**Kick-off: wheeled screw pile driver**

Small foundation and fencing contractors want a self-propelled machine that screws steel piles into the ground where an excavator is too heavy or too dear. The operator works on foot. We plan 40 a year.

**Work**
- 5,000 Nm at the head, at 10 rpm or more.
- 50 kg of tool and pile at full level reach, on level ground.
- Take an upright 2.5 m pile and turn it down plumb in one go, until its top is 0.6 m above the ground. This must also work with the machine standing 10° out of level.
- Set piles up to 1.0 m either side of the centreline without moving the wheels.
- Piles are 127 x 5 mm pipe, with two 33 mm cross holes, 52 and 140 mm from the top.

**Moving**
- It drives itself at 2 km/h or more and turns on the spot.
- It rides on a trailer bed 4.0 x 1.8 m and weighs no more than 1,250 kg.

**Conditions**
- Outdoors, in mud and rain. Any hydraulic oil stays below 75 °C on a 30 °C day of steady work.
- 12 V electric start.
- If power fails, the head must not drop, and one button must stop everything.
- Owners have a grease gun, spanners and a welder, so wear must be taken up with those.

**Cost**
Parts and labour should stay under €25,000.

**Means**
We are a general steel fabricator with cutting, forming, welding and machining in house. Foundries, forges, gear cutters, plastics moulders, heat treaters, platers and the usual hydraulics and transmission dealers are within a day's drive.

The designer's answer:

**Getting over the pile and back on the trailer**

The pile sets the geometry. The head has to rise above 2.5 m, come down almost to the ground on one plumb line, and do so 1 m off centre. A mast would stand about 3 m high, and to work 1 m either side it would need a 2 m slide on a machine limited to 1.8 m. A slewing boom does it with one joint.

A one-piece boom loses on length. With the boom fully out, the machine measures 4.55 m from cage to folded feet, against a 4.0 m bed. So the boom telescopes by 1,100 mm, and the length falls to 3.45 m.

I put the boom's pivot 1,240 mm up and let it lift from -5° to 50°. Fully out at 50°, the spigot's end is at 1,240 + 3,335 sin 50° - 139 cos 50° - 613 = 3,090 mm. On the same plumb line, 2,250 mm ahead of the pivot, the boom at -5° leaves the pile's top 475 mm above the ground. That line is 2,097 mm from the slew axis, so 35° of slew moves it 1,200 mm sideways.

The head hangs from a two-axis gimbal, so weight keeps it plumb. It swings 29° each way sideways. Fore and aft it needs 50° for the lift plus 10° for the ground, and has 62.8°.

**Where 5,000 Nm goes**

A fast motor with a planetary gearbox would do, but it adds a gear case under the boom. A flat orbital rotator drives directly: 2,300 cm³ at 160 bar gives 5,860 Nm before losses. About 5,000 remain at the shaft, and 4,400 at the 140 bar of steady work. At 12 rpm it needs 28 l/min. An 8.4 cm³ gear pump gives about 29 at 3,500 rpm. At the 180 bar relief the pump takes 27 Nm of the petrol engine's 34.

The same torque comes back through everything behind the head. With the boom level it bends the tubes sideways. The inner tube, 140 x 100 x 5, has a sideways section modulus of 72,300 mm³, so it sees 69 MPa, and the hanging weight adds about 25. At 50° most of the torque twists the tubes instead, which is why both booms are closed sections and the column is closed to a box above the post.

For slewing, a ring and worm drive would turn endlessly, but I need only about 70° in all. The cost aim decides for a 90 mm king post in two bronze bushes and one cylinder. Its shortest arm, at one end of travel, is 131 mm. Pulling at 160 bar, a 63 mm bore like the others' would give 38.6 kN, or 5,060 Nm. That is only 1 % over the head's torque, and a 10° slope adds up to 7.1 x sin 10° = 1.2 kNm. So this cylinder has an 80 mm bore and a 40 mm rod, for 60.3 kN x 131 mm = 7.9 kNm, at the cost of common seals. Its 5,027 mm² would push with 80 kN, so a relief sealed at 120 bar on that side holds the push to 60 as well. That bends its 25 mm pins with 30.2 kN x 17 mm, or 334 MPa, about half of what 42CrMo4 bears when it is pre-hardened like the post. The levers see about 70 MPa at the column, and the bracket's cheeks about 210 at their feet.

The post is pre-hardened 42CrMo4 with a 45 mm bore. The lift cylinder turns the boom hardest at about 25° of lift: 49.9 kN x 428 mm = 21.3 kNm. If the post takes all of it, 66,900 mm³ makes 319 MPa, before the notch effect at the shoulder. Even with its 6 mm fillet the notch raises that about 1.8 times, to some 570 MPa, so the fatigue life of the shoulder and of the welds below it must be worked out before release.

On wheels alone the machine would spin round the pile. With 10.8 kN of weight, friction of 0.5 and wheels 0.66 m from their centre, the ground holds 3.6 kNm. Two rear legs, splayed at 45°, put their feet 2.1 m from that centre. At full reach the balance leaves them only (618 - 476) / 2.18 = 65 kg, or 0.64 kN, and the front wheels carry the rest. The machine then turns about the middle of the front axle, and the ground holds 0.5 x (10.2 x 0.53 + 0.64 x 2.4) = 3.5 kNm. The 1.5 kNm that friction leaves over come to 1.5 / 2.4 / 2 = 0.31 kN a foot. The soles need cleats for that, which the legs must drive in before the boom goes out. Teeth under a sole meet the ground while the foot still hangs at a slant, so their shape and the way they go in are still to be worked out, and their hold has to be tested.

**Lift and feed**

Four of the five cylinders have a 63 mm bore, which keeps their piston seals common. The lift cylinder's least arm is 351 mm, at -5°, so 43.6 kN at 140 bar gives 15.3 kNm. Boom, head and 50 kg need about 7.1. At 160 bar the telescope cylinder would push 50 kN on a 32 mm rod that stands 1,100 mm out, and buckle it. A sealed 48 bar relief on that side limits the push to 15 kN. Holding valves sit on the cylinders themselves, so a burst hose cannot drop the boom.

The inner tube slides on 3 mm acetal over galvanised shims. Welded tube varies too much for a fixed fit, and machining two-metre tubes costs more than picking shims. The same shims take up wear.

**Driving and steering**

A motor at each wheel would do without chains, but it doubles the motors, brakes and brake valves. One 315 cm³ motor a side drives both axles through 16B chains and a 2:1 ratio. That gives 600 x 2 / 0.32 = 3,750 N a side, and turning on the spot needs about 2,900 N at a friction of 0.7. The pump's flow turns the wheels at 23 rpm, which is 2.8 km/h.

Motor and outer bearing share one welded carrier, bored in line after welding, so the tub's tolerances do not reach the shaft. This unit goes in through the tub's side. Each axle housing slides up to 20 mm on a jack screw to tighten its own chain. Wheel hubs and axle sprockets are drawn on to 1:10 tapers, which hold 1,700 Nm by friction against a peak of 690 x 2 = 1,380, with keys behind them.

**Plate, because there are only 40**

Castings would need patterns for a column, a tub and a cage, which 40 machines a year do not repay. I use laser-cut and folded S355, with tabs where they help to locate the plates, and ream or bore the pin holes after welding. Tank and hood are S235. Pins, post, axles and gimbal link are 42CrMo4. Rotator, motors, cylinders, valves, bearings, chains and wheels are bought.

**Heat, hoses and access**

At 66 °C the cooler sheds 0.11 kW/K x (66 - 35) = 3.4 kW, 39 % of the pump's 8.7 kW. That holds only if its air has not passed the engine, so a sheet duct leads the engine's hot air out on the right, away from the operator.

The boom's hoses leave behind the column in hanging loops that let it slew, then follow its right side in split clamps, so made-up hoses can be changed. The head's pair hangs in a festoon when the boom is in.

Assembly starts with the welded tub. Axles and drives follow, then legs, tank, engine and hood. The column drops over the post under a circlip, then come boom, head and hoses. Hatches under the rear sprockets let them come out with the tank in place.

**Check against the brief**

- 5,000 Nm: met as a peak, with 4,400 in steady work. The slew holds 7.9 kNm. At full reach friction alone does not hold the machine: missed there, until the soles have cleats, whose grip on the ground is to be tested.
- 10 rpm: 12 rpm by flow, with the boom still. A fast telescope move takes up to 24 l/min and slows the head. At 5,000 Nm the crossover relief, set at the same 160 bar, bleeds oil too, so 10 rpm at that torque isn't shown: it has to be measured, and the relief's setting reworked if it falls short.
- 50 kg at full reach: to be tested. I estimate 476 kg·m ahead of the front axle against 618 behind it, a factor of 1.3 on level ground.
- 2.5 m pile: met, 3.09 m under the spigot. Top left at 0.6 m: met, 0.475 m.
- 1.0 m to each side: met, 1.2 m.
- 10° out of level: met fore and aft with the boom straight ahead; nose up, 2.7 m still fit under the spigot on one plumb line. On a sideways slope the slew must follow the pile, by 3.11 m x sin 10° = 0.54 m: met on the centreline. A pile 1.0 m up the slope needs 1.54 m, and there 2.64 m x sin 35° reaches 1.51 m: missed, until the slew turns 36°. On any slope it must hold the boom's weight on top of 5,000 Nm: met, with 7.9 kNm against 5.0 + 1.2 = 6.2. Stability on a slope is to be tested, and full reach is for level ground only. A cut-out that senses tilt and reach must stop the boom from going further out before it tips the machine, yet let it come back in: missed. Its sensors, its valve and its limits are still to be worked out.
- Pile pipe: met, with a 114 mm spigot in a 117 mm bore and cross holes to match. Two 32 mm cross pins with spring clips hold the pile, and ride in the spigot when there is none. The clips' holes are still drawn at 5 mm, like their wire, and must be drilled to 5.5 mm so that the clips go in by hand.
- Trailer bed: met, 3.45 x 1.58 m with the feet hanging against their stops.
- 1,250 kg: to be tested on the scales. I budgeted 960 kg, but the groups add up to about 1,100.
- 2 km/h: met, 2.8. Turning on the spot: to be tested.
- Oil below 75 °C: to be tested; I expect 59 to 66.
- Mud and rain: missed. The axle bearings are sealed and the tub drains, but the console's lever slots are open above the switches and need rubber boots.
- No drop without power: met, by the holding valves; the lift cylinder carries at most 7.1 / 0.351 = 20 kN, or 65 bar of its 180. One stop button: met; it cuts ignition, fuel and the cooler's guarded fan, which would otherwise run on until the key is turned off. The fan's 85 W draw 7.1 A, so it has an opening contact of its own, good for 10 A of motor load.
- 12 V start: met, with the engine's own starter, which draws 100 A from an 18 Ah battery.
- Wear: met for the boom's slides and the chains, with shims up to 3.5 mm and jack screws that take up 3 % of a chain. Not yet met for the bushes: most can be greased, but worn ones must be pressed out and replaced, so a screw puller that a spanner turns must come with the machine, and is still to be drawn. The tightest, at the boom's pivot, hold with 19 MPa x 6,970 mm² x 0.15 = 20 kN, and the puller's M20 screw needs 0.2 x 20 kN x 20 mm = 80 Nm for that. Between the lower gimbal's two steel bushes it has only 5 mm to grip; a weld bead round the bore shrinks those loose, and the puller draws in the new ones.
- €25,000: not costed; parts and labour must be added up before release. Plate in place of castings, the post in place of a slew ring, and one bore for four of the five cylinders serve it.

One nuisance remains: with the left leg folded the rear door opens only about 29°, so it has handles and lifts off its hinges.

The model below has no cut-out, cleats, puller or lever boots yet, and its slew stops at 35° instead of 36°. I hold its release for all five.

design.py (build123d, millimetres) builds the pieces and their assembly, and ends with product, the parts list, where each made piece names the folder of its shop programs. Its other words: bodies: what moves as one, the first standing still; joins: how the copies of a body hold; joints: a tree, each at 0 in the pose drawn; stops: copies that meet at the end of a range; loops: pins that close a linkage; couples: gears, screws, belts and cables; rolls: how it runs on the floor; cables: drawn only; order: each copy with the way it comes from, and how far; show: about six seconds of the product at work; along: threaded on before the wire is fixed; carries: the load of its use; yearly: how many are made in a year; spec: the ratings, loads, sizes and flows of such a product; drives: what moves each axis; tools: tool points with their payload. Part 1 of 5:

FILE: design.py
"""Vityaz-5000: a wheeled, skid-steered screw pile driver with a slewing telescopic boom.

x runs to the machine's left, y rearward from the front axle, z up from the ground.
Side plates are sketched with x rearward and y up, about the origin of their link.
"""
import math

from build123d import *


LOW = (Align.CENTER, Align.CENTER, Align.MIN)
CLEAR = {8: 9, 10: 11, 12: 13.5, 16: 17.5}  # clearance holes for screws
PLATE = 12  # column, lugs, cheeks and cage
SLOT_PLAY = 0.4  # of a tab in its slot, and of a tube in its hole
LEAD_IN = 1
WELD_NUT_HOLE, WELD_NUT_FLATS, WELD_NUT_H = 9, 14, 6.5  # DIN 928 M8

# Wheels
TYRE_R, TYRE_HALF, CARCASS_R, LUGS, LUG_W = 320, 98, 290, 12, 40
SEAM_W, SEAM_H, SPEWS, SPEW_R, SPEW_D, SPEW_LONG = 3, 2, 20, 238, 3, 11  # left by the mould's parting and by its vents
WHEELBASE, TRACK = 800, 1056
RIM_R, BEAD_R, BEAD_HALF, DISC_T, RIM_HOLES, RIM_HOLE = 192, 178, 91, 5, 20, 32
STUDS, STUD_CIRCLE, WHEEL_TURN = 5, 114.3, 20
STUD_PITCH, STUD_CONE = 1.5, 4  # M12 x 1.5 wheel bolts, and the depth of their 60 degree seats

# Tub
TUB_HALF, SIDE_T, BELLY_T, FRAME_T, WALL_T = 374, 8, 4, 10, 6
TUB_IN = TUB_HALF - SIDE_T
NOSE_Y, NOSE_Z, CHIN_Y, FLOOR_Z, TOP_Z = -266, 329, -84, 136, 524
TAIL_Y, CORNER = 1470, 85  # the rear corners are cut at 45 degrees for the legs
FLOOR_TOP, FRAME_Z = FLOOR_Z + BELLY_T, TOP_Z - FRAME_T
BAY_HALF, BAY_FRONT, BAY_REAR = 250, -215, 900
TONGUE_HALF, TONGUE_END, PAD_X, PAD_END = 20, -110, 125, 60  # carry the deck plate and the slew bracket
ENGINE_BAY_HALF, ENGINE_BAY_FRONT, TAIL_BAR = 332, 950, 30
DECK_HALF, DECK_T, DECK_END, DECK_STEP = 288, 6, 0, 35
DECK_SCREWS = [(x, y) for x in (-266, 0, 266) for y in (-243, -138, -33) if x or y < TONGUE_END]
BULKHEAD_GAP, BULKHEAD_T, BULKHEAD_TOP, CHAIN_WAY = 176, 4, 400, (272, 160, 370)
LEG_HOSE_Z, LEG_HOSE_HOLE = 440, 40
STAY_X, STAY_LONG, STAY_TOP = 248, 170, 370  # two stays brace the front bulkhead and carry the chain guards
GUARD_T, GUARD_SPAN, GUARD_SCREWS = 2, (66, 488), [(285, 325), (190, 200)]  # between the open bay and the chains
GUARD_ARCH = 75  # above the motor's axis
HATCH_AT, HATCH, HATCH_RIM, HATCH_LAP, HATCH_T = (220, 795), (220, 270), 17, 30, 3  # in the belly, under each rear sprocket
CORNER_Z, CORNER_IN = 380, (316, 1402)  # gussets behind the leg brackets, clear of the tank

# Pedestal and king post
SLEW_Y, PEDESTAL_LONG = 700, 420
PEDESTAL_TOP = TOP_Z + PLATE
GUSSET_T, GUSSET_HIGH, GUSSET_LOW, GUSSET_FAN = 8, 56, 25, 26
GUSSET_SNIPE = 20  # keeps the welds away from the post's shoulder
BEAM_WIDE, BEAM_T, BEAM_Z = 200, 10, 450  # channel under the pedestal
POST_D, POST_BORE, POST_COLLAR, POST_SEAT_Z, POST_FOOT_Z = 90, 45, 115, 594, 442
POST_PLAY, POST_FILLET = 0.1, 6  # the boom's moment is greatest at the shoulder
POST_CLIP, END_PLAY = (3, 86.5, 3.15, 6, 8.8), 0.2  # DIN 471 circlip: thickness, groove, its width, land, lug

# Slew bracket, from the tub's origin
SLEW_PIN = (234, 39)
CHEEK_OUT_X, CHEEK_IN_X = 311, 152  # the faces that carry the shelves
SLEW_Z, SHELF_FRONT, CHEEK_TOP = 640, -80, 680
CHEEK_FRONT, CHEEK_OUT_END, CHEEK_IN_END, CHEEK_KNEE = -130, 96, 14, 607
NOSE_BEAM = (-128, PAD_END)  # channel under the bracket, from side to side
LEVER_PIN, LEVER_R = (-140, -100), 36  # from the slew axis

# Column, about the slew axis at its foot
COLUMN_Z, COLUMN_IN = 597, 68
COLUMN_OUTLINE = [(-93, 0), (106, 0), (106, 271), (292, 686), (280, 723), (79, 723), (45, 688), (48, 571), (63, 546), (-93, 270)]
PIVOT = (153, 643)
FRONT_Y, FRONT_KNEE, FRONT_LEAN, FRONT_LONG, FRONT_T = -85, 268, 29.5, 284, 10
FRONT_TAB = (100, 230)  # along the sloping part
BACK_FOOT, BACK_LEAN, BACK_MEETS, BACK_T = (108, 284), 24, 265, 10  # closes the column to a box against the head's torque
KNEE_Y, KNEE_LAP, KNEE_T = 50, 60, 10  # stiffen the sides at the opening for the post's circlip and bush
RIB_Z, RIB_END, RIB_TAB, FOOT_TAB = (6, 113, 206), 100, (-30, 56), (35, 87)
COLUMN_CLAMPS = [(y, 255) for y in (-60, 0, 66)]  # on the right side, for the hoses of lift, telescope and head
SLEW_TUBE_D, SLEW_SEAT, SLEW_TUBE_LONG, SLEW_BUSH_LONG, SLEW_FLANGE = 114, 100, 224, 50, 5
LIFT_FOOT = (-133, 325)
BOSS_D, BOSS_PROUD, BOSS_RECESS, BOSS_RECESS_D = 100, 3, 5, 71
BOSS_NECK = 80  # in the side plate

# Outer boom, about its pivot
BOOM_H, BOOM_W, BOOM_WALL, BOOM_MOUTH, BOOM_TAIL = 160, 120, 5, -2072, 70
COLLAR_T, COLLAR_H, COLLAR_W, COLLAR_CORNER = 10, 178, 134, 8
PIVOT_TUBE_D, PIVOT_SEAT, PIVOT_TUBE_LONG, PIVOT_BUSH_LONG, PIVOT_FLANGE = 76, 60, 129, 40, 3
LIFT_EYE, TELE_FOOT = (-1016, -142), (-630, 150)
LUG_IN = 17  # half the gap between two lugs
LIFT_PAD, TELE_PAD = (-106, 94, 8), (-60, 110, 4)  # from, to, thickness: they lead the lugs' force into the tube's sides
# Each face of the inner tube runs on its own acetal pad. Steel shims, 0 to 3.5 thick in steps of 0.5, take up the tubes' tolerances and
# the pads' wear, and leave 0.5 to 1 of play in height and in width. Nylon pegs hold pad and shim, and wear down with the pad
LINER_T, SHIM_T, LINER_LONG, LINER_SET = 3, 1.5, 100, 60
PAD_W, SIDE_PAD_W, PEG_D, PEG_LONG, PEG_SUNK, PEG_HOLE, PEG_SLOT, GREASE_POCKET = 80, 116, 10, 10, 0.5, 10.5, 16, 14
LINER_PEGS = [(x, y) for x in (-22, 22) for y in (-25, 25)]
LINER_NIPPLE_Z, LINER_NIPPLE_Y = 45, (BOOM_MOUTH + LINER_SET, -1420)  # on the right, over the mouth's liners and over the tail's at full reach
GUIDE_LONG, GUIDE_Z, GUIDE_Y = 64, 35, (-220, -760, -1300)  # weld plates for the hose clamps, on the right
SMALL, MEDIUM, LARGE = 13, 16, 19  # outsides of 1/4, 3/8 and 1/2 inch compact hose, of the 225 bar grade above SAE 100R17
TWINS, TWIN_W, TWIN_COVER = {MEDIUM: (53, 27, 29), LARGE: (67, 37, 36)}, 30, 3  # DIN 3015-3 twin clamps: length, height, centres

# Inner boom, about the middle of its front end
INNER_H, INNER_W, INNER_LONG, TIP_Y = 140, 100, 2000, -2507
CAP_T, CAP_W, CAP_DROP, CAP_RIM, BAR_DROP = 10, 114, 90, 20, 110
TIP_CHEEK = [(0, 62), (176, 62), (176, -61), (165, -61), (101, -164), (81, -184), (19, -184), (0, -164)]
GIMBAL_PIN, TELE_EYE = (50, -139), (81, 150)
DIAPHRAGM_Y, DIAPHRAGM_T = (60, 168), 8  # keep the tube square under the head's torque

# Gimbal and head, about the middle of the rotator
LINK_W, LINK_T, LINK_TOP, LINK_WAIST, LINK_R, LINK_DROP = 95, 59, 33, 51, 35, 98
# The head's torque prises at both pins: at 5000 Nm the bushes' outer edges bear 90 MPa on the upper pin and 140 on the lower
LINK_BUSHES = {"upper": (41, 40, 50), "lower": (63, 29, 72)}  # seat, length, flange
LINK_EYE_R, LINK_FILLET, LINK_FLANGE_T, GREASE_GROOVE = 45, 11, 2, (4, 1)  # groove: width, depth
GREASE_WAY, GREASE_WAY_D, GREASE_PORT_D, NIPPLE_HOLE = 14, 7, 4, 8  # along the lower pin, beside its spring pin
YOKE_PIN_Z, YOKE_IN = 195, 32
YOKE_OUTSIDE = [(180, -38), (180, 111), (156, 155), (47, 234)]
YOKE_INSIDE = [(50, 141), (134, 105), (143, 89), (143, -38)]
WEB_LINE, WEB_T = [(174, 38), (174, 109), (152, 150), (63, 214)], 6
CROWN_T, CROWN_HALF = 6, 145.8  # under the link, from web to web
RING_R, RING_IN, RING_Z, RIB_ANGLES = 180, 138.5, 26, (45, 90)
TIE_IN, TIE_Z, TIE_T, EAR_T, EAR_PLAY = 133, 78, 20, 24, 1  # the rotator's two ears are screwed up against the ties
EAR_SCREWS = [(153, y) for y in (-15.5, 15.5)]
ROTATOR_R, COVER_Z, BOSS_Z, ROTATOR_CIRCLE, ROTATOR_SCREWS = 137, 68, 82, 242, 12
SLEEVE_D, SLEEVE_TOP, SLEEVE_FOOT = 100, 72, -76
SPLINE_D, SPLINE_MODULE, SPLINE_TEETH, SPLINE_ANGLE, SPLINE_SHIFT = 65, 2.5, 24, 20, 0.8  # involute spline NF E22-141 (JIS D 2001) 65 x 24 x 2.5
SPLINE_TIP = SPLINE_D - 0.2 * SPLINE_MODULE
SPLINE_ROOT = SPLINE_MODULE * (SPLINE_TEETH + 2 * SPLINE_SHIFT - 2.5)  # a full-depth hob leaves more root clearance than the standard asks
RETAINER_D, RETAINER_FLOOR, RETAINER_SPIGOT, RETAINER_SPIGOT_D = 90, 5, 6, 59  # its spigot centres it in the sleeve and stiffens it under the screw
SPLINE_FOOT, SPLINE_TOP, SPLINE_RELIEF = -36, SLEEVE_TOP - RETAINER_SPIGOT - 1, 57  # the retainer draws the neck up against the sleeve
PILOT_D, PILOT_PLAY, PILOT_TOP = 66, 0.04, -58  # centres the shaft under the pile's side load
NECK_D, FLANGE_D, FLANGE_T, FLANGE_Z = 75, 177, 10, -135
SPIGOT_D, SPIGOT_LONG = 114, 185  # enters 127 x 5 pile pipe, and the adapters for other piles
CROSS_HOLE, CROSS_HOLES = 33, (45, 133)  # from the spigot's end
CROSS_PIN_D, CROSS_PIN_HEAD, CROSS_PIN_AT, CROSS_PIN_LONG, CROSS_PIN_SAG = 32, (44, 6), 65, 145, 0.49  # its head stands clear of the pile; it lies on the floor of its hole
PIN_CLIP_D, PIN_CLIP_SPAN, PIN_CLIP_R, PIN_CLIP_HOOK, PIN_CLIP_AT = 5, (-24, 37), 8, 25, -2 * CROSS_PIN_AT - 4  # the hook follows the pin so many degrees past its crown

# Legs, about the leg's pivot: x outward at 45 degrees, y up
LEG_OUT, LEG_Z, LEG_IN, LEG_T, STRIP_T = 133, 181, 22, 6, 5
LEG_FOOT, LEG_EYE, ANKLE = (-17, 148), (-14, 629), (263, 835)
LEG_STOP_AT, LEG_STOP_W = (3, 56), 25  # a bar holds the folded leg short of its cylinder's dead centre
LEG_OUTLINE = [(17, -41), (138, 7), (138, 684), (268, 787), (315, 793), (308, 885), (250, 871), (219, 871), (-50, 659), (-50, 601), (44, 601), (44, 72), LEG_STOP_AT, (-36, 20), (-30, -25)]
LEG_BACK = [(38, -31), (137, 8), (137, 684), (262, 783)]
LEG_FRONT = [(45, 598), (45, 71), (12, 58)]
LEG_TOP = [(215, 866), (-12, 687)]
LEG_BOSS_D, LEG_RING_D, LEG_RING_T = 45, 50, 5
FORK_IN, FORK_T = 30, 10
SOLE_X, SOLE_SPAN, SOLE_W, EAR_R, EAR_SPAN = 62, (-82, 164), 150, 41, (-62, 102)
WING_X = -LEG_OUT - CORNER / math.sqrt(2)

# Axles, measured outward from the tub's middle
HOUSING_D, HOUSING_END, HOUSING_SPIGOT, HOUSING_FLANGE, HOUSING_FLANGE_T, HOUSING_CIRCLE = 108, 540, 104, 182, 16, 156
HOUSING_ANGLES, HOUSING_NIPPLE = (60, 120, 240, 300), 416
DOUBLER_D, HOUSING_SEAT = 280, TUB_HALF + SIDE_T  # a second plate under each housing
TAKE_UP = 20  # each housing is jacked away from its motor by up to this, which takes up 3 % of its chain
JACK_T, JACK_W, JACK_H, JACK_AXIS, JACK_GAP, JACK_LONG = 20, 40, 26, 12, 4, 50
BEARING_BORE, BEARING_D, BEARING_T, BEARING_SEATS, HOUSING_BORE = 50, 90, 21.75, (404, 505), 80
SEAL_BORE, SEAL_T, NUT_D, NUT_T, BEARING_GRIP, CUP_GRIP = 60, 8, 70, 11, 0.02, 0.04
RACE_LONG = 20  # a ground ring between nut and cone, on which the inner seal runs
SPROCKET_IN, SPROCKET_OUT, WHEEL_BORE = 288, 348, 80  # the plate wheel is welded on at one end of its hub
HUB_START, HUB_D, HUB_FACE, HUB_FLANGE, HUB_FLANGE_T, HUB_NOSE, HUB_END = 545, 80, 600, 150, 14, 74, 609
CAP_START, CAP_LONG, CAP_SEAT, CAP_PRESS, CAP_WALL, CAP_DIMPLE = 604, 36, 68, 0.08, 3, (16, 1.5)
# Hub and sprocket are drawn on to 1:10 tapers by castle nuts at 700 Nm (105 kN): friction alone holds 1700 Nm, and the hub 2500 Nm of tilt
TAPER, TAPER_GRIP, DRAW = 0.1, 0.04, 2  # a hub stops so far short of its shoulder, and overhangs its taper by as much
HUB_TAPER, SPROCKET_TAPER = (55, HUB_START - DRAW, HUB_END - DRAW), (48, SPROCKET_OUT + DRAW, SPROCKET_IN + DRAW)  # large diameter, large end, small end
TIP_THREAD, TIP_PITCH, TIP_LONG, TIP_WASHER = 36, 1.5, 27, (37, 60, 5)  # ISO 7092 washer
CASTLE_FLATS, CASTLE_H, CASTLE_CROWN, CASTLE_SLOT, CASTLE_PIN_D = 55, 20, 50, 7, 6  # DIN 937 M36 x 1.5
AXLE_START, AXLE_END, AXLE_THREAD_END = SPROCKET_IN - TIP_LONG, HUB_END + TIP_LONG, 366
KEY_W, KEY_H, KEY_LONG, KEY_DEEP, KEY_HUB = 14, 9, 50, 5.5, 3.8  # DIN 6885; two lie in each taper, parallel to the axis, and back up its grip
KEYWAY_LONG, KEY_SEATS = 68, ((315, 313, 18.5), (582, 584, 21.5))  # middle of the key and of its open keyway, floor from the axis
END_THREAD, END_WASHER_D, END_WASHER_T = 28, 60, 6

# Chain drive, 16B-1
PITCH, ROLLER, TOOTH_T, SMALL_TEETH, BIG_TEETH, LINKS, CHAIN_CENTRES = 25.4, 15.88, 16.2, 13, 26, 52, 409.3
MOTOR_Y = WHEELBASE / 2
MOTOR_Z = TYRE_R - math.sqrt(CHAIN_CENTRES**2 - MOTOR_Y**2)
# Motor and support bearing share one welded carrier, whose pilot and seat are bored in line. The whole drive goes in through the tub's side
MOTOR_FACE, MOTOR_PLATE_T, MOTOR_PLATE_W, MOTOR_PLATE_SPAN = 256, 10, 146, (-82, 110)  # heights are from the motor's axis
CARRIER_WEB_W, CARRIER_WEB_T, CARRIER_WEBS = 130, 8, (-78, 98)  # under and over the chains
CARRIER_W, CARRIER_T, CARRIER_SPAN, CARRIER_WINDOW = 216, 10, (-96, 130), (154, -86, 118)
CARRIER_BOLTS = [(x, y) for x in (-92, 92) for y in (-60, -10, 40, 90)]
MOTOR_PILOT, MOTOR_BOLTS, MOTOR_FLANGE_T = 82.55, 106.4, 20  # SAE A two-bolt flange
MOTOR_SHAFT, MOTOR_SHOULDER, MOTOR_END, MOTOR_KEY, MOTOR_THREAD = 32, MOTOR_FACE + 10, MOTOR_FACE + 67, (10, 3.3), 22  # 32 mm shaft with key and M8 end hole
QUILL_COLLAR, QUILL_KEY, QUILL_KEYWAY = 60, 322, 65  # the sprocket's hollow shaft sits on the motor's, and runs in a 6210 bearing
SUPPORT_IN, SUPPORT_T = SPROCKET_OUT + RACE_LONG, 20
SUPPORT_END, PILOT_FIT = 406, 0.05

# Tank and power unit
TANK_HALF, TANK_FRONT, TANK_REAR, TANK_TOP, TANK_T, TANK_FOOT, LID_T = 270, 965, 1395, 400, 3, 40, 6
TANK_BOLTS = [(x, y) for x in (-294, 294) for y in (1020, 1340)]
LID_TOP, TANK_MID, TANK_FLOOR = TANK_TOP + LID_T, (TANK_FRONT + TANK_REAR) / 2, FLOOR_TOP + 10
ENGINE_AT, MOUNT_H, CRANK_Z = (0, 1215), 30, 133
ENGINE_FEET = [(x, y) for x in (-45, -148) for y in (-80, 116)]
SHROUD, INTAKE_AT, MANIFOLD_D = (-262, -4, 75, 132, 118, 285), (-65, 143), 38  # the engine's shroud leads its fan's air rearward over the cylinder
BELL_LONG, BELL_CIRCLE, PUMP_BOLTS, PUMP_PILOT = 115, 165.1, (71.4, 96.2), 36.5  # group 2 pump flange
TANK_PORTS, TANK_PORT_SCREWS = [(236, 1328), (175, 1015), (50, 1070)], 92  # filler just inside the door, strainer, return filter
TANK_PORT_D, TANK_PORT_TURN = (54, 62, 62), (90, 0, 0)
LEAK_PORTS = [(x, 1010) for x in (-50, -110)]  # for the travel motors' case drains
BAFFLE_X, BAFFLE_END, BAFFLE_TOP = 111, 1260, 380  # the oil goes round it from filter to strainer
FILLER_H, STRAINER_H, FILTER_H, SUCTION_Z = 215, 90, 70, 465
TANK_BOSS_D, TANK_BOSS_LONG, SUCTION_PORT = 16, 34, 38  # blind bosses: no screw opens the tank
DRAIN_THREAD, DRAIN_D, DRAIN_T, DRAIN_RING_T = 16, 36, 10, 1.5
BATTERY_AT, BATTERY, CLAMP_SPAN, CLAMP_T = (100, 1354), (181, 77, 167), 92, 5
LID_REAR = 1415

# Hood
HOOD_T, HOOD_FRONT, HOOD_PEAK, HOOD_BACK_Z, WALL_TOP = 2.5, 937, (1168, 1332), 1248, 1310
HOOD_IN = TUB_HALF - HOOD_T
HOOD_LEAN = math.degrees(math.atan2(HOOD_PEAK[0] - HOOD_FRONT, HOOD_PEAK[1] - TOP_Z))
HOOD_TABS = [(154, 254), (405, 582), (675, 783)]  # up the front edge
VENT_SPANS, VENT_Z, VENT_H = [(1157, 1267), (1285, 1428)], (570, 630, 690, 750), 24
HOOD_FOOT, HOOD_FOOT_T, HOOD_SCREW_X, HOOD_SCREW_Y = (995, 1385, 36), 5, 351, (1015, 1365)
CONSOLE_AT, CONSOLE_T, CONSOLE_SLOPE, APRON_Z = (1165, 1305), 3, 15.5, 1119
SPOOL_PITCH, LEVER_SLOT, VALVE_BODY = 39, (28, 52), (30, 110)  # slots and bodies
VALVES = [(283, 70, 2), (-192, 70, 1), (40, 158, 5)]  # x, way down the console, spools: travel, head, work
PANEL_HOLE, PANEL_SPOTS = 22.3, [(x, 255) for x in (-298, -212, -162, 290, 215)]  # stop, key, isolator, gauge, throttle
FUSE_SPOT = (-115, 255)
DOOR_T, DOOR_DEEP, DOOR_GAP, DOOR_Z, DOOR_X = 2, 66, 2, (475, 1116), (-377, TUB_HALF)
HINGE_D, HINGE_LONG, HINGE_Z = 14, 80, (580, 1021)
KNOB_AT, KEEPER_T, KEEPER_H = (-325, 960), 8, 40
HANDLE_AT, HANDLE_D, HANDLE_LONG, HANDLE_DEEP, HANDLE_R = (200, 1010), 10, 130, 48, 20  # to lift the door off; well above the silencer
DOOR_VENTS, DOOR_VENT_W, DOOR_VENT_PITCH = [(630, 4, 3), (995, 2, 4)], 130, (160, 50)  # middle height, columns, rows: they let cooling air in
PROP_AT, PROP_D, PROP_LONG, PROP_LEGS, PROP_R, PROP_THREAD = (80, 1512), 8, 400, (50, 32), 12, 13  # a rod that holds the door open; its long leg is its pivot
PROP_Z, PROP_TAB, PROP_TAB_T, PROP_OPEN = 535, (44, 38), 5, 100  # top and size of the tabs that it rests on, and the door's angle
EXHAUST_AT, EXHAUST_D, TAIL_PIPE_LONG, TAIL_PIPE_IN = (1388, 818), 33.2, 150, 16  # out of the right side, away from the operator
# Cool air enters by the left side, the door and the open bay. A duct round cylinder and silencer leads the engine's own air out through
# the right side, and shields door, petrol tank and air cleaner; so the cooler's fan draws air that has not passed the engine
DUCT_T, DUCT_FRONT, DUCT_BACK, DUCT_FLOOR, DUCT_ROOF, DUCT_CHIN = 1.2, 1335, 1510, 548, 872, 60  # the chin clears the door's prop
DUCT_LEFT, DUCT_STEP, DUCT_PARTITION, SHROUD_GAP = 2, 727, -138, 6  # the gap lets the engine shake on its mounts
FIRE_WALL_LIP, DUCT_LIP = 36, 68
DUCT_TOP_SCREWS, DUCT_SIDE_SCREWS = [(x, 1354) for x in (-245, -160)], [(1456, z) for z in (650, 830)]
OUTLET_SIZE, OUTLET_PITCH, OUTLETS = (92, 68), 76, 4  # the tail pipe passes the top one
COWL_W, COWL_H, COWL_DEEP = 72, 324, 108  # keeps hot air and tail pipe from the operator
SPANNER_SLOT = (70, 30, 552)  # at the right side's front bolt: length, height, middle
COOLER_AT, COOLER_SIZE, COOLER_T, COOLER_CORNER, COOLER_WINDOW = (1265, 1020), 270, 55, 115, 98  # its fan blows out through the right side
HOSE_WINDOW, HOSE_WINDOW_D = (200, 500), 130  # in the front wall, behind the column
RAIL_X, RAIL_UP, RAIL_DEEP, RAIL_W = (70, 300), 290, 56, 25  # keeps the hoses on the front wall, off the engine

# Pins: shank, grip, head. The lower gimbal pin has a smaller nose for a head, and goes in from the rear
PINS = {"lug": (25, 2 * (LUG_IN + PLATE), 32), "eye": (25, 2 * (LEG_IN + LEG_T + LEG_RING_T), 36), "leg": (25, 2 * (FORK_IN + FORK_T), 36),
        "bracket": (25, 2 * (FORK_IN + FORK_T + LEG_RING_T), 36), "upper": (35, INNER_W + 2 * PLATE, 44), "lower": (55, 2 * (YOKE_IN + PLATE), 40),
        "pivot": (50, 2 * (COLUMN_IN + PLATE + BOSS_PROUD - BOSS_RECESS), 70)}
# A spring pin locks each to a collar that is welded on the far side of its fork, so it turns only in its bushes
KEEPERS, SPRING_PIN_D, SPRING_PIN_IN, KEEPER_PLAY = {25: (45, 18), 35: (55, 18), 50: (70, 24), 55: (70, 24)}, 8, 9, 0.2  # collars: diameter, length
PIN_HEAD, PIN_PLAY, HEAD_GAP = 4, 0.05, 1.5  # the gap under the head takes the scatter of a welded fork
GIMBAL_PLAY, CHROME = 0.1, 0.025  # the gimbal's pins are hard-chromed, which takes up half of their play
SLEW_PRESS, PIVOT_PRESS, LINK_PRESS = 0.1, 0.08, 0.04

# Cylinders: pin to pin closed, stroke, rod, neck, barrel's end, eye widths, eye radius, ports
BORES = {"lift": (63, 80), "telescope": (63, 80), "slew": (80, 90), "leg": (63, 80)}  # bore, barrel's outside; the slew must hold the head's torque and the boom on a slope
PORT_D, PORT_H = 32, 68
HOLD_VALVE, HOLD_PORTS = (68, 34, 70), 36  # holding valve on the far side, with both hose ports
ELBOW_D, ELBOW_BORE, ELBOW_LONG, ELBOW_DROPS = 18, 7, 25, (20, 45)  # a short and a long elbow lead a leg's hoses off in the plane of its swing
CYLINDERS = {"lift": (715, 400, 35, 42, 652, (33, 33), 36, (83, 588)), "telescope": (1574, 1100, 32, 42, 1494, (33, 33), 36, (81, 1428)),
             "slew": (575, 200, 40, 38, 470, (40, 40), 28, (85, 410)), "leg": (478, 200, 30, 34, 417, (58, 40), 28, (84, 356))}
SLEW_FORK = PINS["eye"][1] / 2 - PLATE  # half the gap between the shelves, and between the levers


def heading(angle):
    return Vector(math.cos(math.radians(angle)), math.sin(math.radians(angle)))


def along(point, angle, far, aside=0):
    """The point so far from another at an angle, and so far to the left of that line."""
    p = Vector(*point) + heading(angle) * far + heading(angle + 90) * aside
    return p.X, p.Y


def both_sides(half):
    return half + [(-x, y) for x, y in reversed(half)]


def outline(points, mode=Mode.ADD):
    """A polygon in the current sketch, whichever way round its corners are listed."""
    turn = sum(a[0] * b[1] - b[0] * a[1] for a, b in zip(points, points[1:] + points[:1]))
    Polygon(*(points if turn > 0 else points[::-1]), align=None, mode=mode)


def span(x0, x1, y0, y1, mode=Mode.ADD):
    outline([(x0, y0), (x1, y0), (x1, y1), (x0, y1)], mode)


def holes(d, places):
    with Locations(*places):
        Circle(d / 2, mode=Mode.SUBTRACT)


def upright_plate(wide, low, high, r, mode=Mode.ADD):
    with Locations((0, (low + high) / 2)):
        RectangleRounded(wide, high - low, r, mode=mode)


def disc(d, z0, z1, mode=Mode.ADD):
    with Locations((0, 0, z0)):
        Cylinder(d / 2, z1 - z0, align=LOW, mode=mode)


def block(x0, x1, y0, y1, z0, z1, mode=Mode.ADD):
    with Locations(((x0 + x1) / 2, (y0 + y1) / 2, (z0 + z1) / 2)):
        Box(abs(x1 - x0), abs(y1 - y0), abs(z1 - z0), mode=mode)


def rims(part, *places):
    """The round edges about z at these (diameter, z)."""
    return [e for e in part.edges().filter_by(GeomType.CIRCLE) for d, z in places
            if abs(2 * e.radius - d) < 0.2 and (e.arc_center - Vector(0, 0, z)).length < 0.01]


def bent(line, t, r=None):
    """Section of a strip from the press brake: its metal lies to the left of the line, and its inside radius is r, or 2 t."""
    r = r or 2 * t
    pts = [Vector(*p) for p in line]
    ways = [(b - a).normalized() for a, b in zip(pts, pts[1:])]
    lefts = [Vector(-w.Y, w.X) for w in ways]
    other = [p + (m + n) * (t / (1 + m.dot(n))) for p, m, n in zip(pts, lefts[:1] + lefts, lefts + lefts[-1:])]
    face = Face(Wire.make_polygon(pts + other[::-1]))
    for p, q, a, b in zip(pts[1:], other[1:], ways, ways[1:]):
        for corner, radius in zip((p, q), (r + t, r) if a.cross(b).Z > 0 else (r, r + t)):
            face = face.fillet_2d(radius, [face.vertices().sort_by_distance(corner)[0]])
    return face


# ---- Tub

HOUSING_BOLTS = [along((0, 0), a, HOUSING_CIRCLE / 2) for a in HOUSING_ANGLES]


def housing_slots(*middles):
    with Locations(*middles):
        SlotCenterToCenter(TAKE_UP + 8, HOUSING_SPIGOT + SLOT_PLAY, mode=Mode.SUBTRACT)
        with Locations(*HOUSING_BOLTS):
            SlotCenterToCenter(TAKE_UP + 8, CLEAR[12], mode=Mode.SUBTRACT)


def make_tub_side():
    with BuildPart() as side:
        with BuildSketch():
            end = TAIL_Y - CORNER + 15
            outline([(NOSE_Y, TOP_Z), (NOSE_Y, NOSE_Z), (CHIN_Y, FLOOR_Z), (end, FLOOR_Z), (end, TOP_Z)])
            housing_slots((-TAKE_UP / 2, TYRE_R), (WHEELBASE + TAKE_UP / 2, TYRE_R))
            with Locations((MOTOR_Y, MOTOR_Z)):
                upright_plate(*CARRIER_WINDOW, 8, Mode.SUBTRACT)
                holes(10, CARRIER_BOLTS)
        extrude(amount=SIDE_T)
    return side.part


def make_axle_doubler():
    with BuildPart() as doubler:
        with BuildSketch():
            Circle(DOUBLER_D / 2)
            housing_slots((0, 0))
        extrude(amount=SIDE_T)
    return doubler.part


def make_jack_block():
    with BuildPart() as jack:
        with BuildSketch():
            span(-JACK_W / 2, JACK_W / 2, -JACK_AXIS, JACK_H - JACK_AXIS)
            holes(12, [(0, 0)])
        extrude(amount=JACK_T)
    return jack.part


def tub_plan(front):
    return both_sides([(TUB_IN, front), (TUB_IN, TAIL_Y - CORNER + SIDE_T), (TUB_HALF - CORNER, TAIL_Y)])


HATCHES = [(s * HATCH_AT[0], HATCH_AT[1]) for s in (1, -1)]
HATCH_SCREWS = [(i * (HATCH[0] / 2 + HATCH_RIM), j * (HATCH[1] / 2 + HATCH_RIM)) for i in (-1, 1) for j in (-1, 0, 1)]


def make_belly():
    with BuildPart() as belly:
        with BuildSketch(Plane.YZ):
            add(bent([(NOSE_Y, TOP_Z), (NOSE_Y, NOSE_Z), (CHIN_Y, FLOOR_Z), (TAIL_Y, FLOOR_Z)], BELLY_T))
        extrude(amount=TUB_IN, both=True)
        with BuildSketch():
            outline(tub_plan(NOSE_Y - 10))
            holes(CLEAR[10], TANK_BOLTS)
            holes(20, [(0, 0), (0, MOTOR_Y), (0, WHEELBASE)])  # drains
            holes(DRAIN_D + 14, [(0, TANK_MID)])  # round the tank's drain plug
            with Locations(*HATCHES):
                RectangleRounded(*HATCH, 25, mode=Mode.SUBTRACT)
                holes(WELD_NUT_HOLE, HATCH_SCREWS)
        extrude(amount=TOP_Z, mode=Mode.INTERSECT)
    return belly.part


def make_hatch_cover():
    with BuildPart() as cover:
        with BuildSketch():
            RectangleRounded(HATCH[0] + 2 * HATCH_LAP, HATCH[1] + 2 * HATCH_LAP, HATCH_LAP - HATCH_RIM)
            holes(CLEAR[8], HATCH_SCREWS)
        extrude(amount=HATCH_T)
    return cover.part


def make_rear_wall():
    with BuildPart() as wall:
        with BuildSketch(Plane.XY.offset(FLOOR_TOP)):
            add(bent(tub_plan(0)[1:-1], WALL_T))
        extrude(amount=FRAME_Z - FLOOR_TOP)
        for s in (1, -1):
            with Locations(Plane((s * (TUB_HALF - CORNER / 2), TAIL_Y - CORNER / 2, LEG_HOSE_Z), z_dir=(s, 1, 0))):
                Cylinder(LEG_HOSE_HOLE / 2, 4 * WALL_T, mode=Mode.SUBTRACT)
    return wall.part


HINGE_AT = (TUB_HALF + HINGE_D / 2, TAIL_Y + DOOR_GAP / 2)


def prop_hole():
    """Where the prop's hook meets the frame's tail bar when the door stands open."""
    pivot, y = Vector(HINGE_AT) + (Vector(PROP_AT) - Vector(HINGE_AT)).rotate(Axis.Z, -PROP_OPEN), TAIL_Y - TAIL_BAR / 2
    return round(pivot.X - math.sqrt(PROP_LONG**2 - (pivot.Y - y) ** 2)), y


def make_top_frame():
    with BuildPart() as frame:
        with BuildSketch():
            outline(tub_plan(NOSE_Y + BELLY_T))
            outline([(-BAY_HALF, BAY_FRONT), (-TONGUE_HALF, BAY_FRONT), (-TONGUE_HALF, TONGUE_END), (TONGUE_HALF, TONGUE_END), (TONGUE_HALF, BAY_FRONT),
                     (PAD_X, BAY_FRONT), (PAD_X, PAD_END), (BAY_HALF, PAD_END), (BAY_HALF, BAY_REAR), (-BAY_HALF, BAY_REAR)], Mode.SUBTRACT)
            rear = TAIL_Y - TAIL_BAR
            outline(both_sides([(ENGINE_BAY_HALF, ENGINE_BAY_FRONT), (ENGINE_BAY_HALF, rear - 55), (ENGINE_BAY_HALF - 55, rear)]), Mode.SUBTRACT)
            holes(10, DECK_SCREWS)
            holes(8, [(s * HOOD_SCREW_X, y) for s in (1, -1) for y in HOOD_SCREW_Y])
            holes(PROP_D + 3, [prop_hole()])
        extrude(amount=FRAME_T)
    return frame.part


def make_bulkhead():
    x, low, high = CHAIN_WAY
    with BuildPart() as wall:
        with BuildSketch():
            outline(both_sides([(TUB_IN, FLOOR_TOP), (TUB_IN, low), (x, low), (x, high), (TUB_IN, high), (TUB_IN, BULKHEAD_TOP)]))
            with Locations((0, (FLOOR_TOP + BULKHEAD_TOP) / 2)):
                RectangleRounded(420, 170, 40, mode=Mode.SUBTRACT)  # hoses and hands pass here
        extrude(amount=BULKHEAD_T)
    return wall.part


STAY_ROOT = MOTOR_Y - BULKHEAD_GAP / 2 - BULKHEAD_T


def make_bulkhead_stay():
    with BuildPart() as stay:
        with BuildSketch():
            toe = STAY_ROOT - STAY_LONG
            outline([(STAY_ROOT, FLOOR_TOP), (STAY_ROOT, STAY_TOP), (STAY_ROOT - 30, STAY_TOP), (toe, FLOOR_TOP + 30), (toe, FLOOR_TOP)])
            holes(8, GUARD_SCREWS)
        extrude(amount=SIDE_T)
    return stay.part


def make_chain_guard():
    (front, rear), low = GUARD_SPAN, MOTOR_Z + GUARD_ARCH
    with BuildPart() as guard:
        with BuildSketch():
            span(front, rear, FLOOR_TOP + 10, FRAME_Z)
            span(STAY_ROOT - 12, STAY_ROOT + BULKHEAD_T + 3, 0, BULKHEAD_TOP + 3, Mode.SUBTRACT)
            span(STAY_ROOT, rear, 0, low, Mode.SUBTRACT)  # over the motor
            span(rear - 3, rear, 0, BULKHEAD_TOP + 3, Mode.SUBTRACT)
            holes(CLEAR[8], GUARD_SCREWS)
        extrude(amount=GUARD_T)
    return guard.part


def make_corner_gusset():
    (x, y), rear = CORNER_IN, TAIL_Y - WALL_T
    slant = TUB_HALF - CORNER + TAIL_Y - WALL_T * math.sqrt(2)  # x + y on the corner's inner face
    with BuildPart() as plate:
        with BuildSketch():
            outline([(TUB_IN, y - 150), (TUB_IN, slant - TUB_IN), (slant - rear + 6, rear - 6), (slant - rear - 8, rear), (x - 150, rear), (x - 150, rear - 20),
                     (x - 70, y), (x, y), (x, y - 80), (TUB_IN - 20, y - 150)])
        extrude(amount=PLATE)
    return plate.part


def make_nose_beam():
    front, rear = NOSE_BEAM
    with BuildPart() as beam:
        with BuildSketch(Plane.YZ):
            add(bent([(front, FRAME_Z), (front, BEAM_Z), (rear, BEAM_Z), (rear, FRAME_Z)], WALL_T))
        extrude(amount=TUB_IN, both=True)
        disc(20, BEAM_Z, BEAM_Z + WALL_T, Mode.SUBTRACT)  # drain
    return beam.part


def make_nose_rib():
    (front, rear), low, clip = (NOSE_BEAM[0] + WALL_T, NOSE_BEAM[1] - WALL_T), BEAM_Z + WALL_T, 15
    with BuildPart() as rib:
        with BuildSketch():
            outline([(front, FRAME_Z), (front, low + clip), (front + clip, low), (rear - clip, low), (rear, low + clip), (rear, FRAME_Z)])
        extrude(amount=PLATE)
    return rib.part


def make_post_beam():
    with BuildPart() as beam:
        with BuildSketch(Plane.YZ):
            add(bent(both_sides([(-BEAM_WIDE / 2, TOP_Z - BEAM_Z), (-BEAM_WIDE / 2, 0)]), BEAM_T))
        extrude(amount=TUB_IN, both=True)
        for s in (1, -1):
            block(s * (BAY_HALF - 1), s * TUB_HALF, -BEAM_WIDE, BEAM_WIDE, FRAME_Z - BEAM_Z, TOP_Z, Mode.SUBTRACT)
        disc(POST_D + SLOT_PLAY, 0, BEAM_T, Mode.SUBTRACT)
    return beam.part


def make_pedestal_plate():
    with BuildPart() as plate:
        with BuildSketch():
            Rectangle(2 * TUB_HALF, PEDESTAL_LONG)
            holes(POST_D + SLOT_PLAY, [(0, 0)])
        extrude(amount=PLATE)
    return plate.part


def gusset(angle):
    end = round((TUB_HALF - 4) / math.cos(math.radians(angle)))
    with BuildPart() as rib:
        with BuildSketch():
            outline([(POST_COLLAR / 2, 0), (end, 0), (end, GUSSET_LOW), (POST_COLLAR / 2 + GUSSET_SNIPE, GUSSET_HIGH), (POST_COLLAR / 2, GUSSET_HIGH - GUSSET_SNIPE)])
        extrude(amount=GUSSET_T)
    return rib.part


def make_short_gusset():
    return gusset(0)


def make_long_gusset():
    return gusset(GUSSET_FAN)


POST_GROOVE = POST_SEAT_Z + SLEW_TUBE_LONG + 2 * SLEW_FLANGE + END_PLAY
POST_TOP = POST_GROOVE + POST_CLIP[2] + POST_CLIP[3]


def make_king_post():
    _, groove, wide, _, _ = POST_CLIP
    with BuildPart() as post:
        disc(POST_D, POST_FOOT_Z, PEDESTAL_TOP)
        disc(POST_COLLAR, PEDESTAL_TOP, POST_SEAT_Z)
        disc(POST_D - POST_PLAY, POST_SEAT_Z, POST_GROOVE)
        disc(groove, POST_GROOVE, POST_GROOVE + wide)
        disc(POST_D - POST_PLAY, POST_GROOVE + wide, POST_TOP)
        disc(POST_BORE, POST_FOOT_Z, POST_TOP, Mode.SUBTRACT)
        fillet(rims(post, (POST_D, POST_SEAT_Z)), POST_FILLET)
        chamfer(rims(post, (POST_D, POST_FOOT_Z), (POST_D, POST_TOP), (POST_BORE, POST_FOOT_Z), (POST_BORE, POST_TOP)), LEAD_IN)
    return post.part


def bracket_cheek(end):
    high = CHEEK_TOP - TOP_Z
    with BuildPart() as cheek:
        with BuildSketch():
            outline([(CHEEK_FRONT, 0), (end, 0), (end, high), (CHEEK_FRONT + 56, high), (CHEEK_FRONT, CHEEK_KNEE - TOP_Z)])
        extrude(amount=PLATE)
    return cheek.part


def make_outer_cheek():
    return bracket_cheek(CHEEK_OUT_END)


def make_inner_cheek():
    return bracket_cheek(CHEEK_IN_END)


def make_shelf():
    with BuildPart() as shelf:
        with BuildSketch():
            outline([(CHEEK_IN_X, SHELF_FRONT), (CHEEK_OUT_X, SHELF_FRONT), (CHEEK_OUT_X, CHEEK_OUT_END), (CHEEK_OUT_X - 46, CHEEK_OUT_END), (CHEEK_IN_X, CHEEK_IN_END)])
            holes(PINS["eye"][0], [SLEW_PIN])
        extrude(amount=PLATE)
    return shelf.part


def make_deck_plate():
    front = NOSE_Y + BELLY_T
    with BuildPart() as deck:
        with BuildSketch():
            outline([(-DECK_HALF, front), (DECK_HALF, front), (DECK_HALF, DECK_END), (45, DECK_END), (45, -55), (-15, -55), (-15, DECK_STEP), (-DECK_HALF, DECK_STEP)])
            span(CHEEK_IN_X - PLATE - 8, CHEEK_IN_X + 8, CHEEK_FRONT - 8, DECK_STEP, Mode.SUBTRACT)  # round the inner cheek and its weld
            span(-62, -34, -50, -8, Mode.SUBTRACT)
            holes(CLEAR[10], DECK_SCREWS)
        extrude(amount=DECK_T)
    return deck.part


def make_leg_bracket():
    pivot_r, eye_r, wall_top = 34, 28, LEG_HOSE_Z - LEG_HOSE_HOLE - LEG_Z
    top = LEG_FOOT[1] + eye_r
    with BuildPart() as bracket:
        with BuildSketch():
            outline([(WING_X, -pivot_r), (0, -pivot_r), along((0, 0), 38, pivot_r), (-39, 106), along(LEG_FOOT, -62, eye_r), (LEG_FOOT[0], top), (-105, top), (WING_X, wall_top)])
            Circle(pivot_r)
            with Locations(LEG_FOOT):
                Circle(eye_r)
            holes(PINS["leg"][0], [(0, 0), LEG_FOOT])
        extrude(amount=FORK_T)
    return bracket.part


def make_leg_stop():
    with BuildPart() as stop:
        with BuildSketch():
            span(0, LEG_STOP_W, -FORK_IN, FORK_IN)
        extrude(amount=PLATE)
    return stop.part


# ---- Axles and travel drive

def make_axle_housing():
    with BuildPart() as housing:
        disc(HOUSING_SPIGOT, TUB_IN, HOUSING_SEAT)
        disc(HOUSING_FLANGE, HOUSING_SEAT, HOUSING_SEAT + HOUSING_FLANGE_T)
        disc(HOUSING_D, HOUSING_SEAT + HOUSING_FLANGE_T, HOUSING_END)
        disc(HOUSING_BORE, TUB_IN, HOUSING_END, Mode.SUBTRACT)
        for z0, z1 in ((TUB_IN, BEARING_SEATS[0]), (BEARING_SEATS[1], HOUSING_END)):  # seats of the cups, N7
            disc(BEARING_D - CUP_GRIP, z0, z1, Mode.SUBTRACT)
        chamfer(rims(housing, (BEARING_D, TUB_IN), (BEARING_D, HOUSING_END), (HOUSING_SPIGOT, TUB_IN), (HOUSING_D, HOUSING_END)), LEAD_IN)
        with Locations(*HOUSING_BOLTS):
            disc(CLEAR[12], HOUSING_SEAT, HOUSING_SEAT + HOUSING_FLANGE_T, Mode.SUBTRACT)
        with Locations(Plane((0, 0, HOUSING_NIPPLE), z_dir=(0, -1, 0))):
            disc(8, 0, HOUSING_D, Mode.SUBTRACT)  # for the grease nipple, between the bearings
    return housing.part


AXLE_COLLAR = BEARING_SEATS[1] + BEARING_T
CASTLE_PIN_AT = CASTLE_H - CASTLE_SLOT / 2  # from the nut's face


def taper(seat, z0, z1, grip=0.0, mode=Mode.ADD):
    """The cone of a seat between two places on the axle."""
    d, large, small = seat
    r0, r1 = ((d + grip - math.copysign(TAPER, small - large) * (z - large)) / 2 for z in (z0, z1))
    with Locations((0, 0, z0)):
        Cone(r0, r1, z1 - z0, align=LOW, mode=mode)


def taper_bore(seat, keys, z0, z1):
    taper(seat, z0, z1, mode=Mode.SUBTRACT)
    top = keys[2] + KEY_DEEP + KEY_HUB
    block(-top, top, -KEY_W / 2, KEY_W / 2, z0, z1, Mode.SUBTRACT)


def make_axle():
    (_, sprocket_root, sprocket_tip), (_, hub_root, hub_tip) = SPROCKET_TAPER, HUB_TAPER
    with BuildPart() as axle:
        disc(TIP_THREAD, AXLE_START, AXLE_END)
        taper(SPROCKET_TAPER, sprocket_tip, sprocket_root, TAPER_GRIP)
        disc(BEARING_BORE, sprocket_root, AXLE_THREAD_END)  # M50 x 1.5 for the lock nut
        disc(BEARING_BORE + BEARING_GRIP, AXLE_THREAD_END, AXLE_COLLAR)  # both bearing seats, m5
        disc(SEAL_BORE, AXLE_COLLAR, hub_root)
        taper(HUB_TAPER, hub_root, hub_tip, TAPER_GRIP)
        chamfer(rims(axle, (TIP_THREAD, AXLE_START), (SEAL_BORE, AXLE_COLLAR), (TIP_THREAD, AXLE_END)), LEAD_IN)
        chamfer(rims(axle, (BEARING_BORE, sprocket_root)), LEAD_IN / 2)
        for z in (SPROCKET_IN - TIP_WASHER[2] - CASTLE_PIN_AT, HUB_END + TIP_WASHER[2] + CASTLE_PIN_AT):
            cross_hole(z, TIP_THREAD, CASTLE_PIN_D)
        for _, z, floor in KEY_SEATS:
            with BuildSketch(Plane.YZ.offset(floor), Plane.YZ.offset(-floor - KEY_H)):
                with Locations((0, z)):
                    SlotOverall(KEYWAY_LONG, KEY_W, rotation=90)
            extrude(amount=KEY_H, mode=Mode.SUBTRACT)
    return axle.part

def make_hub():
    with BuildPart() as hub:
        disc(HUB_D, HUB_START, HUB_FACE - HUB_FLANGE_T)
        disc(HUB_FLANGE, HUB_FACE - HUB_FLANGE_T, HUB_FACE)
        disc(HUB_NOSE, HUB_FACE, CAP_START)
        disc(CAP_SEAT + CAP_PRESS, CAP_START, HUB_END)
        chamfer(rims(hub, (HUB_D, HUB_START)), LEAD_IN)
        chamfer(rims(hub, (HUB_NOSE, CAP_START), (CAP_SEAT, HUB_END)), LEAD_IN / 2)
        taper_bore(HUB_TAPER, KEY_SEATS[1], HUB_START, HUB_END)
        with PolarLocations(STUD_CIRCLE / 2, STUDS):
            disc(12, HUB_FACE - HUB_FLANGE_T, HUB_FACE, Mode.SUBTRACT)
    return hub.part


def make_sprocket_hub():
    d = WHEEL_BORE - 0.1
    with BuildPart() as hub:
        disc(d, SPROCKET_IN, SPROCKET_OUT)
        chamfer(rims(hub, (d, SPROCKET_IN), (d, SPROCKET_OUT)), LEAD_IN)
        taper_bore(SPROCKET_TAPER, KEY_SEATS[0], SPROCKET_IN, SPROCKET_OUT)
    return hub.part


def make_hub_cap():
    """Covers the castle nut, and carries no load."""
    with BuildPart() as cap:
        disc(HUB_NOSE, 0, CAP_LONG)
        disc(CAP_SEAT, 0, CAP_LONG - CAP_WALL, Mode.SUBTRACT)
        chamfer(rims(cap, (HUB_NOSE, CAP_LONG)), LEAD_IN)
        chamfer(rims(cap, (HUB_NOSE, 0), (CAP_SEAT, 0)), LEAD_IN / 2)
        disc(CAP_DIMPLE[0], CAP_LONG - CAP_DIMPLE[1], CAP_LONG, Mode.SUBTRACT)
    return cap.part


def make_shaft_washer():
    with BuildPart() as washer:
        disc(END_WASHER_D, 0, END_WASHER_T)
        disc(CLEAR[8], 0, END_WASHER_T, Mode.SUBTRACT)
    return washer.part


SUPPORT_OUT = SUPPORT_IN + SUPPORT_T
QUILL_END = SUPPORT_OUT - 1  # the washer clamps bearing, ring and sprocket against the collar


def make_sprocket_shaft():
    wide, high = MOTOR_KEY
    with BuildPart() as shaft:
        disc(QUILL_COLLAR, MOTOR_SHOULDER, SPROCKET_IN)
        disc(BEARING_BORE + BEARING_GRIP, SPROCKET_IN, QUILL_END)  # m5
        disc(MOTOR_SHAFT, MOTOR_SHOULDER, QUILL_END, Mode.SUBTRACT)
        chamfer(rims(shaft, (QUILL_COLLAR, MOTOR_SHOULDER), (MOTOR_SHAFT, MOTOR_SHOULDER), (MOTOR_SHAFT, QUILL_END), (BEARING_BORE, QUILL_END)), LEAD_IN)
        block(-wide / 2, wide / 2, -MOTOR_SHAFT / 2 - high, 0, MOTOR_SHOULDER, QUILL_END, Mode.SUBTRACT)
        with BuildSketch(Plane.YZ.offset(BEARING_BORE / 2 - KEY_DEEP)):
            with Locations((0, QUILL_KEY)):
                SlotOverall(QUILL_KEYWAY, KEY_W, rotation=90)
        extrude(amount=KEY_H, mode=Mode.SUBTRACT)
    return shaft.part


def make_support_housing():
    with BuildPart() as housing:
        disc(HOUSING_SPIGOT, TUB_IN, SUPPORT_END)
        disc(BEARING_D, TUB_IN, SUPPORT_END, Mode.SUBTRACT)  # H7: the bearing floats in it, and the motor's own bearings locate the shaft
        chamfer(rims(housing, *[(d, z) for d in (BEARING_D, HOUSING_SPIGOT) for z in (TUB_IN, SUPPORT_END)]), LEAD_IN)
    return housing.part


def make_motor_plate():
    with BuildPart() as plate:
        with BuildSketch():
            upright_plate(MOTOR_PLATE_W, *MOTOR_PLATE_SPAN, 6)
            holes(MOTOR_PILOT + PILOT_FIT, [(0, 0)])
            holes(CLEAR[12], [(s * MOTOR_BOLTS / 2, 0) for s in (1, -1)])
        extrude(amount=MOTOR_PLATE_T)
    return plate.part


def make_carrier_web():
    with BuildPart() as web:
        with BuildSketch():
            span(-CARRIER_WEB_W / 2, CARRIER_WEB_W / 2, MOTOR_FACE + MOTOR_PLATE_T, TUB_HALF)
        extrude(amount=CARRIER_WEB_T)
    return web.part


def make_carrier_flange():
    with BuildPart() as flange:
        with BuildSketch():
            upright_plate(CARRIER_W, *CARRIER_SPAN, 30)
            holes(HOUSING_SPIGOT + SLOT_PLAY, [(0, 0)])
            holes(CLEAR[10], CARRIER_BOLTS)
        extrude(amount=CARRIER_T)
    return flange.part


# ---- Tank

def make_tank_trough():
    with BuildPart() as trough:
        with BuildSketch(Plane.YZ):
            add(bent([(TANK_FRONT + 4, TANK_TOP), (TANK_FRONT + 4, TANK_FLOOR), (TANK_REAR - 4, TANK_FLOOR), (TANK_REAR - 4, TANK_TOP)], TANK_T))
        extrude(amount=TANK_HALF - TANK_T, both=True)
        with Locations((0, TANK_MID)):
            disc(DRAIN_THREAD + 4, TANK_FLOOR, TANK_FLOOR + TANK_T, Mode.SUBTRACT)
    return trough.part


def make_tank_baffle():
    front, low, clip = TANK_FRONT + 4 + TANK_T, TANK_FLOOR + TANK_T, 12
    with BuildPart() as baffle:
        with BuildSketch():
            outline([(front, BAFFLE_TOP), (front, low + clip), (front + clip, low), (BAFFLE_END, low), (BAFFLE_END, BAFFLE_TOP)])
        extrude(amount=TANK_T)
    return baffle.part


def make_drain_boss():
    with BuildPart() as boss:
        disc(DRAIN_D, 0, DRAIN_T)
        disc(DRAIN_THREAD, 0, DRAIN_T, Mode.SUBTRACT)
    return boss.part


def make_tank_end():
    with BuildPart() as end:
        with BuildSketch(Plane.XZ):
            add(bent([(TANK_HALF - TANK_T, TANK_TOP), (TANK_HALF - TANK_T, FLOOR_TOP), (TANK_HALF + TANK_FOOT, FLOOR_TOP)], TANK_T))
        extrude(amount=(TANK_REAR - TANK_FRONT) / 2, both=True)
        with Locations(*[(x, y - TANK_MID) for x, y in TANK_BOLTS if x > 0]):
            disc(CLEAR[10], FLOOR_TOP, FLOOR_TOP + TANK_T, Mode.SUBTRACT)
    return end.part


MOUNTS = [(ENGINE_AT[0] + x, ENGINE_AT[1] + y) for x, y in ENGINE_FEET]
PORT_SCREWS = [along(port, turn, s * TANK_PORT_SCREWS / 2) for port, turn in zip(TANK_PORTS, TANK_PORT_TURN) for s in (1, -1)]
CLAMP_SCREWS = [(BATTERY_AT[0], BATTERY_AT[1] + s * CLAMP_SPAN / 2) for s in (1, -1)]
LID_SCREWS = MOUNTS + PORT_SCREWS + CLAMP_SCREWS


def make_tank_boss():
    with BuildPart() as boss:
        disc(TANK_BOSS_D, 0, TANK_BOSS_LONG)
        chamfer(rims(boss, (TANK_BOSS_D, 0), (TANK_BOSS_D, TANK_BOSS_LONG)), LEAD_IN)
        disc(8, 0, END_THREAD, Mode.SUBTRACT)
    return boss.part


def make_tank_lid():
    with BuildPart() as lid:
        with BuildSketch():
            span(-TANK_HALF - 5, TANK_HALF + 5, TANK_FRONT - 3, LID_REAR)
            for d, port in zip(TANK_PORT_D, TANK_PORTS):
                holes(d, [port])
            holes(DRAIN_THREAD + 4, LEAK_PORTS)
            holes(CLEAR[8], LID_SCREWS)
        extrude(amount=LID_T)
    return lid.part


def make_battery_tray():
    with BuildPart() as tray:
        with BuildSketch():
            RectangleRounded(BATTERY[0] + 14, CLAMP_SPAN + 26, 10)
            RectangleRounded(BATTERY[0] + 2 * SLOT_PLAY, BATTERY[1] + 2 * SLOT_PLAY, 4, mode=Mode.SUBTRACT)
            Rectangle(14, CLAMP_SPAN + 14, mode=Mode.SUBTRACT)  # round the clamp's screws
        extrude(amount=CLAMP_T)
    return tray.part


def make_battery_clamp():
    with BuildPart() as clamp:
        with BuildSketch():
            RectangleRounded(30, CLAMP_SPAN + 28, 5)
            holes(CLEAR[8], [(0, CLAMP_SPAN / 2), (0, -CLAMP_SPAN / 2)])
        extrude(amount=CLAMP_T)
    return clamp.part


# ---- Hood

def hood_side(vent_spans=()):
    foot, up = (HOOD_FRONT, TOP_Z), 90 - HOOD_LEAN
    with BuildPart() as side:
        with BuildSketch():
            outline([foot, (TAIL_Y, TOP_Z), (TAIL_Y, HOOD_BACK_Z), HOOD_PEAK])
            for a, b in HOOD_TABS:
                outline([along(foot, up, s, n) for s, n in ((a - 0.2, 1), (a - 0.2, -HOOD_T - 1), (b + 0.2, -HOOD_T - 1), (b + 0.2, 1))], Mode.SUBTRACT)
            for a, b in vent_spans:
                with Locations(*[((a + b) / 2, z) for z in VENT_Z]):
                    RectangleRounded(b - a, VENT_H, 4, mode=Mode.SUBTRACT)
        extrude(amount=HOOD_T)
    return side.part


def make_hood_side():
    return hood_side(VENT_SPANS)


COOLER_SCREWS = [(x, y) for x in (-COOLER_CORNER, COOLER_CORNER) for y in (-COOLER_CORNER, COOLER_CORNER)]
OUTLET_AT = (EXHAUST_AT[0], EXHAUST_AT[1] - (OUTLETS - 1) * OUTLET_PITCH / 2)


def make_hood_right_side():
    long, high, z = SPANNER_SLOT
    with BuildPart() as side:
        add(hood_side())
        with BuildSketch():
            with Locations(COOLER_AT):
                with GridLocations(COOLER_WINDOW + 10, COOLER_WINDOW + 10, 2, 2):
                    RectangleRounded(COOLER_WINDOW, COOLER_WINDOW, 10)
                with Locations(*COOLER_SCREWS):
                    Circle(CLEAR[8] / 2)
            with Locations(OUTLET_AT), GridLocations(0, OUTLET_PITCH, 1, OUTLETS):
                RectangleRounded(*OUTLET_SIZE, 10)
            with Locations(*DUCT_SIDE_SCREWS):
                Circle(CLEAR[8] / 2)
            with Locations((HOOD_SCREW_Y[0], z)):
                RectangleRounded(long, high, 4)
        extrude(amount=HOOD_T, mode=Mode.SUBTRACT)
    return side.part


def make_hood_front():
    with BuildPart() as wall:
        with BuildSketch():
            span(-HOOD_IN, HOOD_IN, 1.5, round((WALL_TOP - TOP_Z) / math.cos(math.radians(HOOD_LEAN))))
            for a, b in HOOD_TABS:
                span(-TUB_HALF, TUB_HALF, a, b)
            holes(HOSE_WINDOW_D, [HOSE_WINDOW])
        extrude(amount=HOOD_T)
    return wall.part


def make_hose_rail():
    x0, x1 = RAIL_X
    with BuildPart() as rail:
        with BuildSketch(Plane.XZ):
            add(bent([(-x0, 0), (-x0, RAIL_DEEP), (-x1, RAIL_DEEP), (-x1, 0)], HOOD_T))
        extrude(amount=RAIL_W / 2, both=True)
    return rail.part


def make_hood_foot():
    front, rear, wide = HOOD_FOOT
    with BuildPart() as foot:
        with BuildSketch():
            span(HOOD_IN - wide, HOOD_IN, front, rear)
            holes(CLEAR[8], [(HOOD_SCREW_X, y) for y in HOOD_SCREW_Y])
        extrude(amount=HOOD_FOOT_T)
    return foot.part


CONSOLE = Pos(0, *CONSOLE_AT) * Rot(-CONSOLE_SLOPE, 0, 0)  # on its top face, y down the slope
VALVE_PLACES = [CONSOLE * Pos(x, s, -CONSOLE_T) for x, s, _ in VALVES]


def spools(n):
    return [(k - (n - 1) / 2) * SPOOL_PITCH for k in range(n)]


def valve_screws(n):
    return [(s * (n * SPOOL_PITCH / 2 + 14), sum(VALVE_BODY) / 2) for s in (1, -1)]
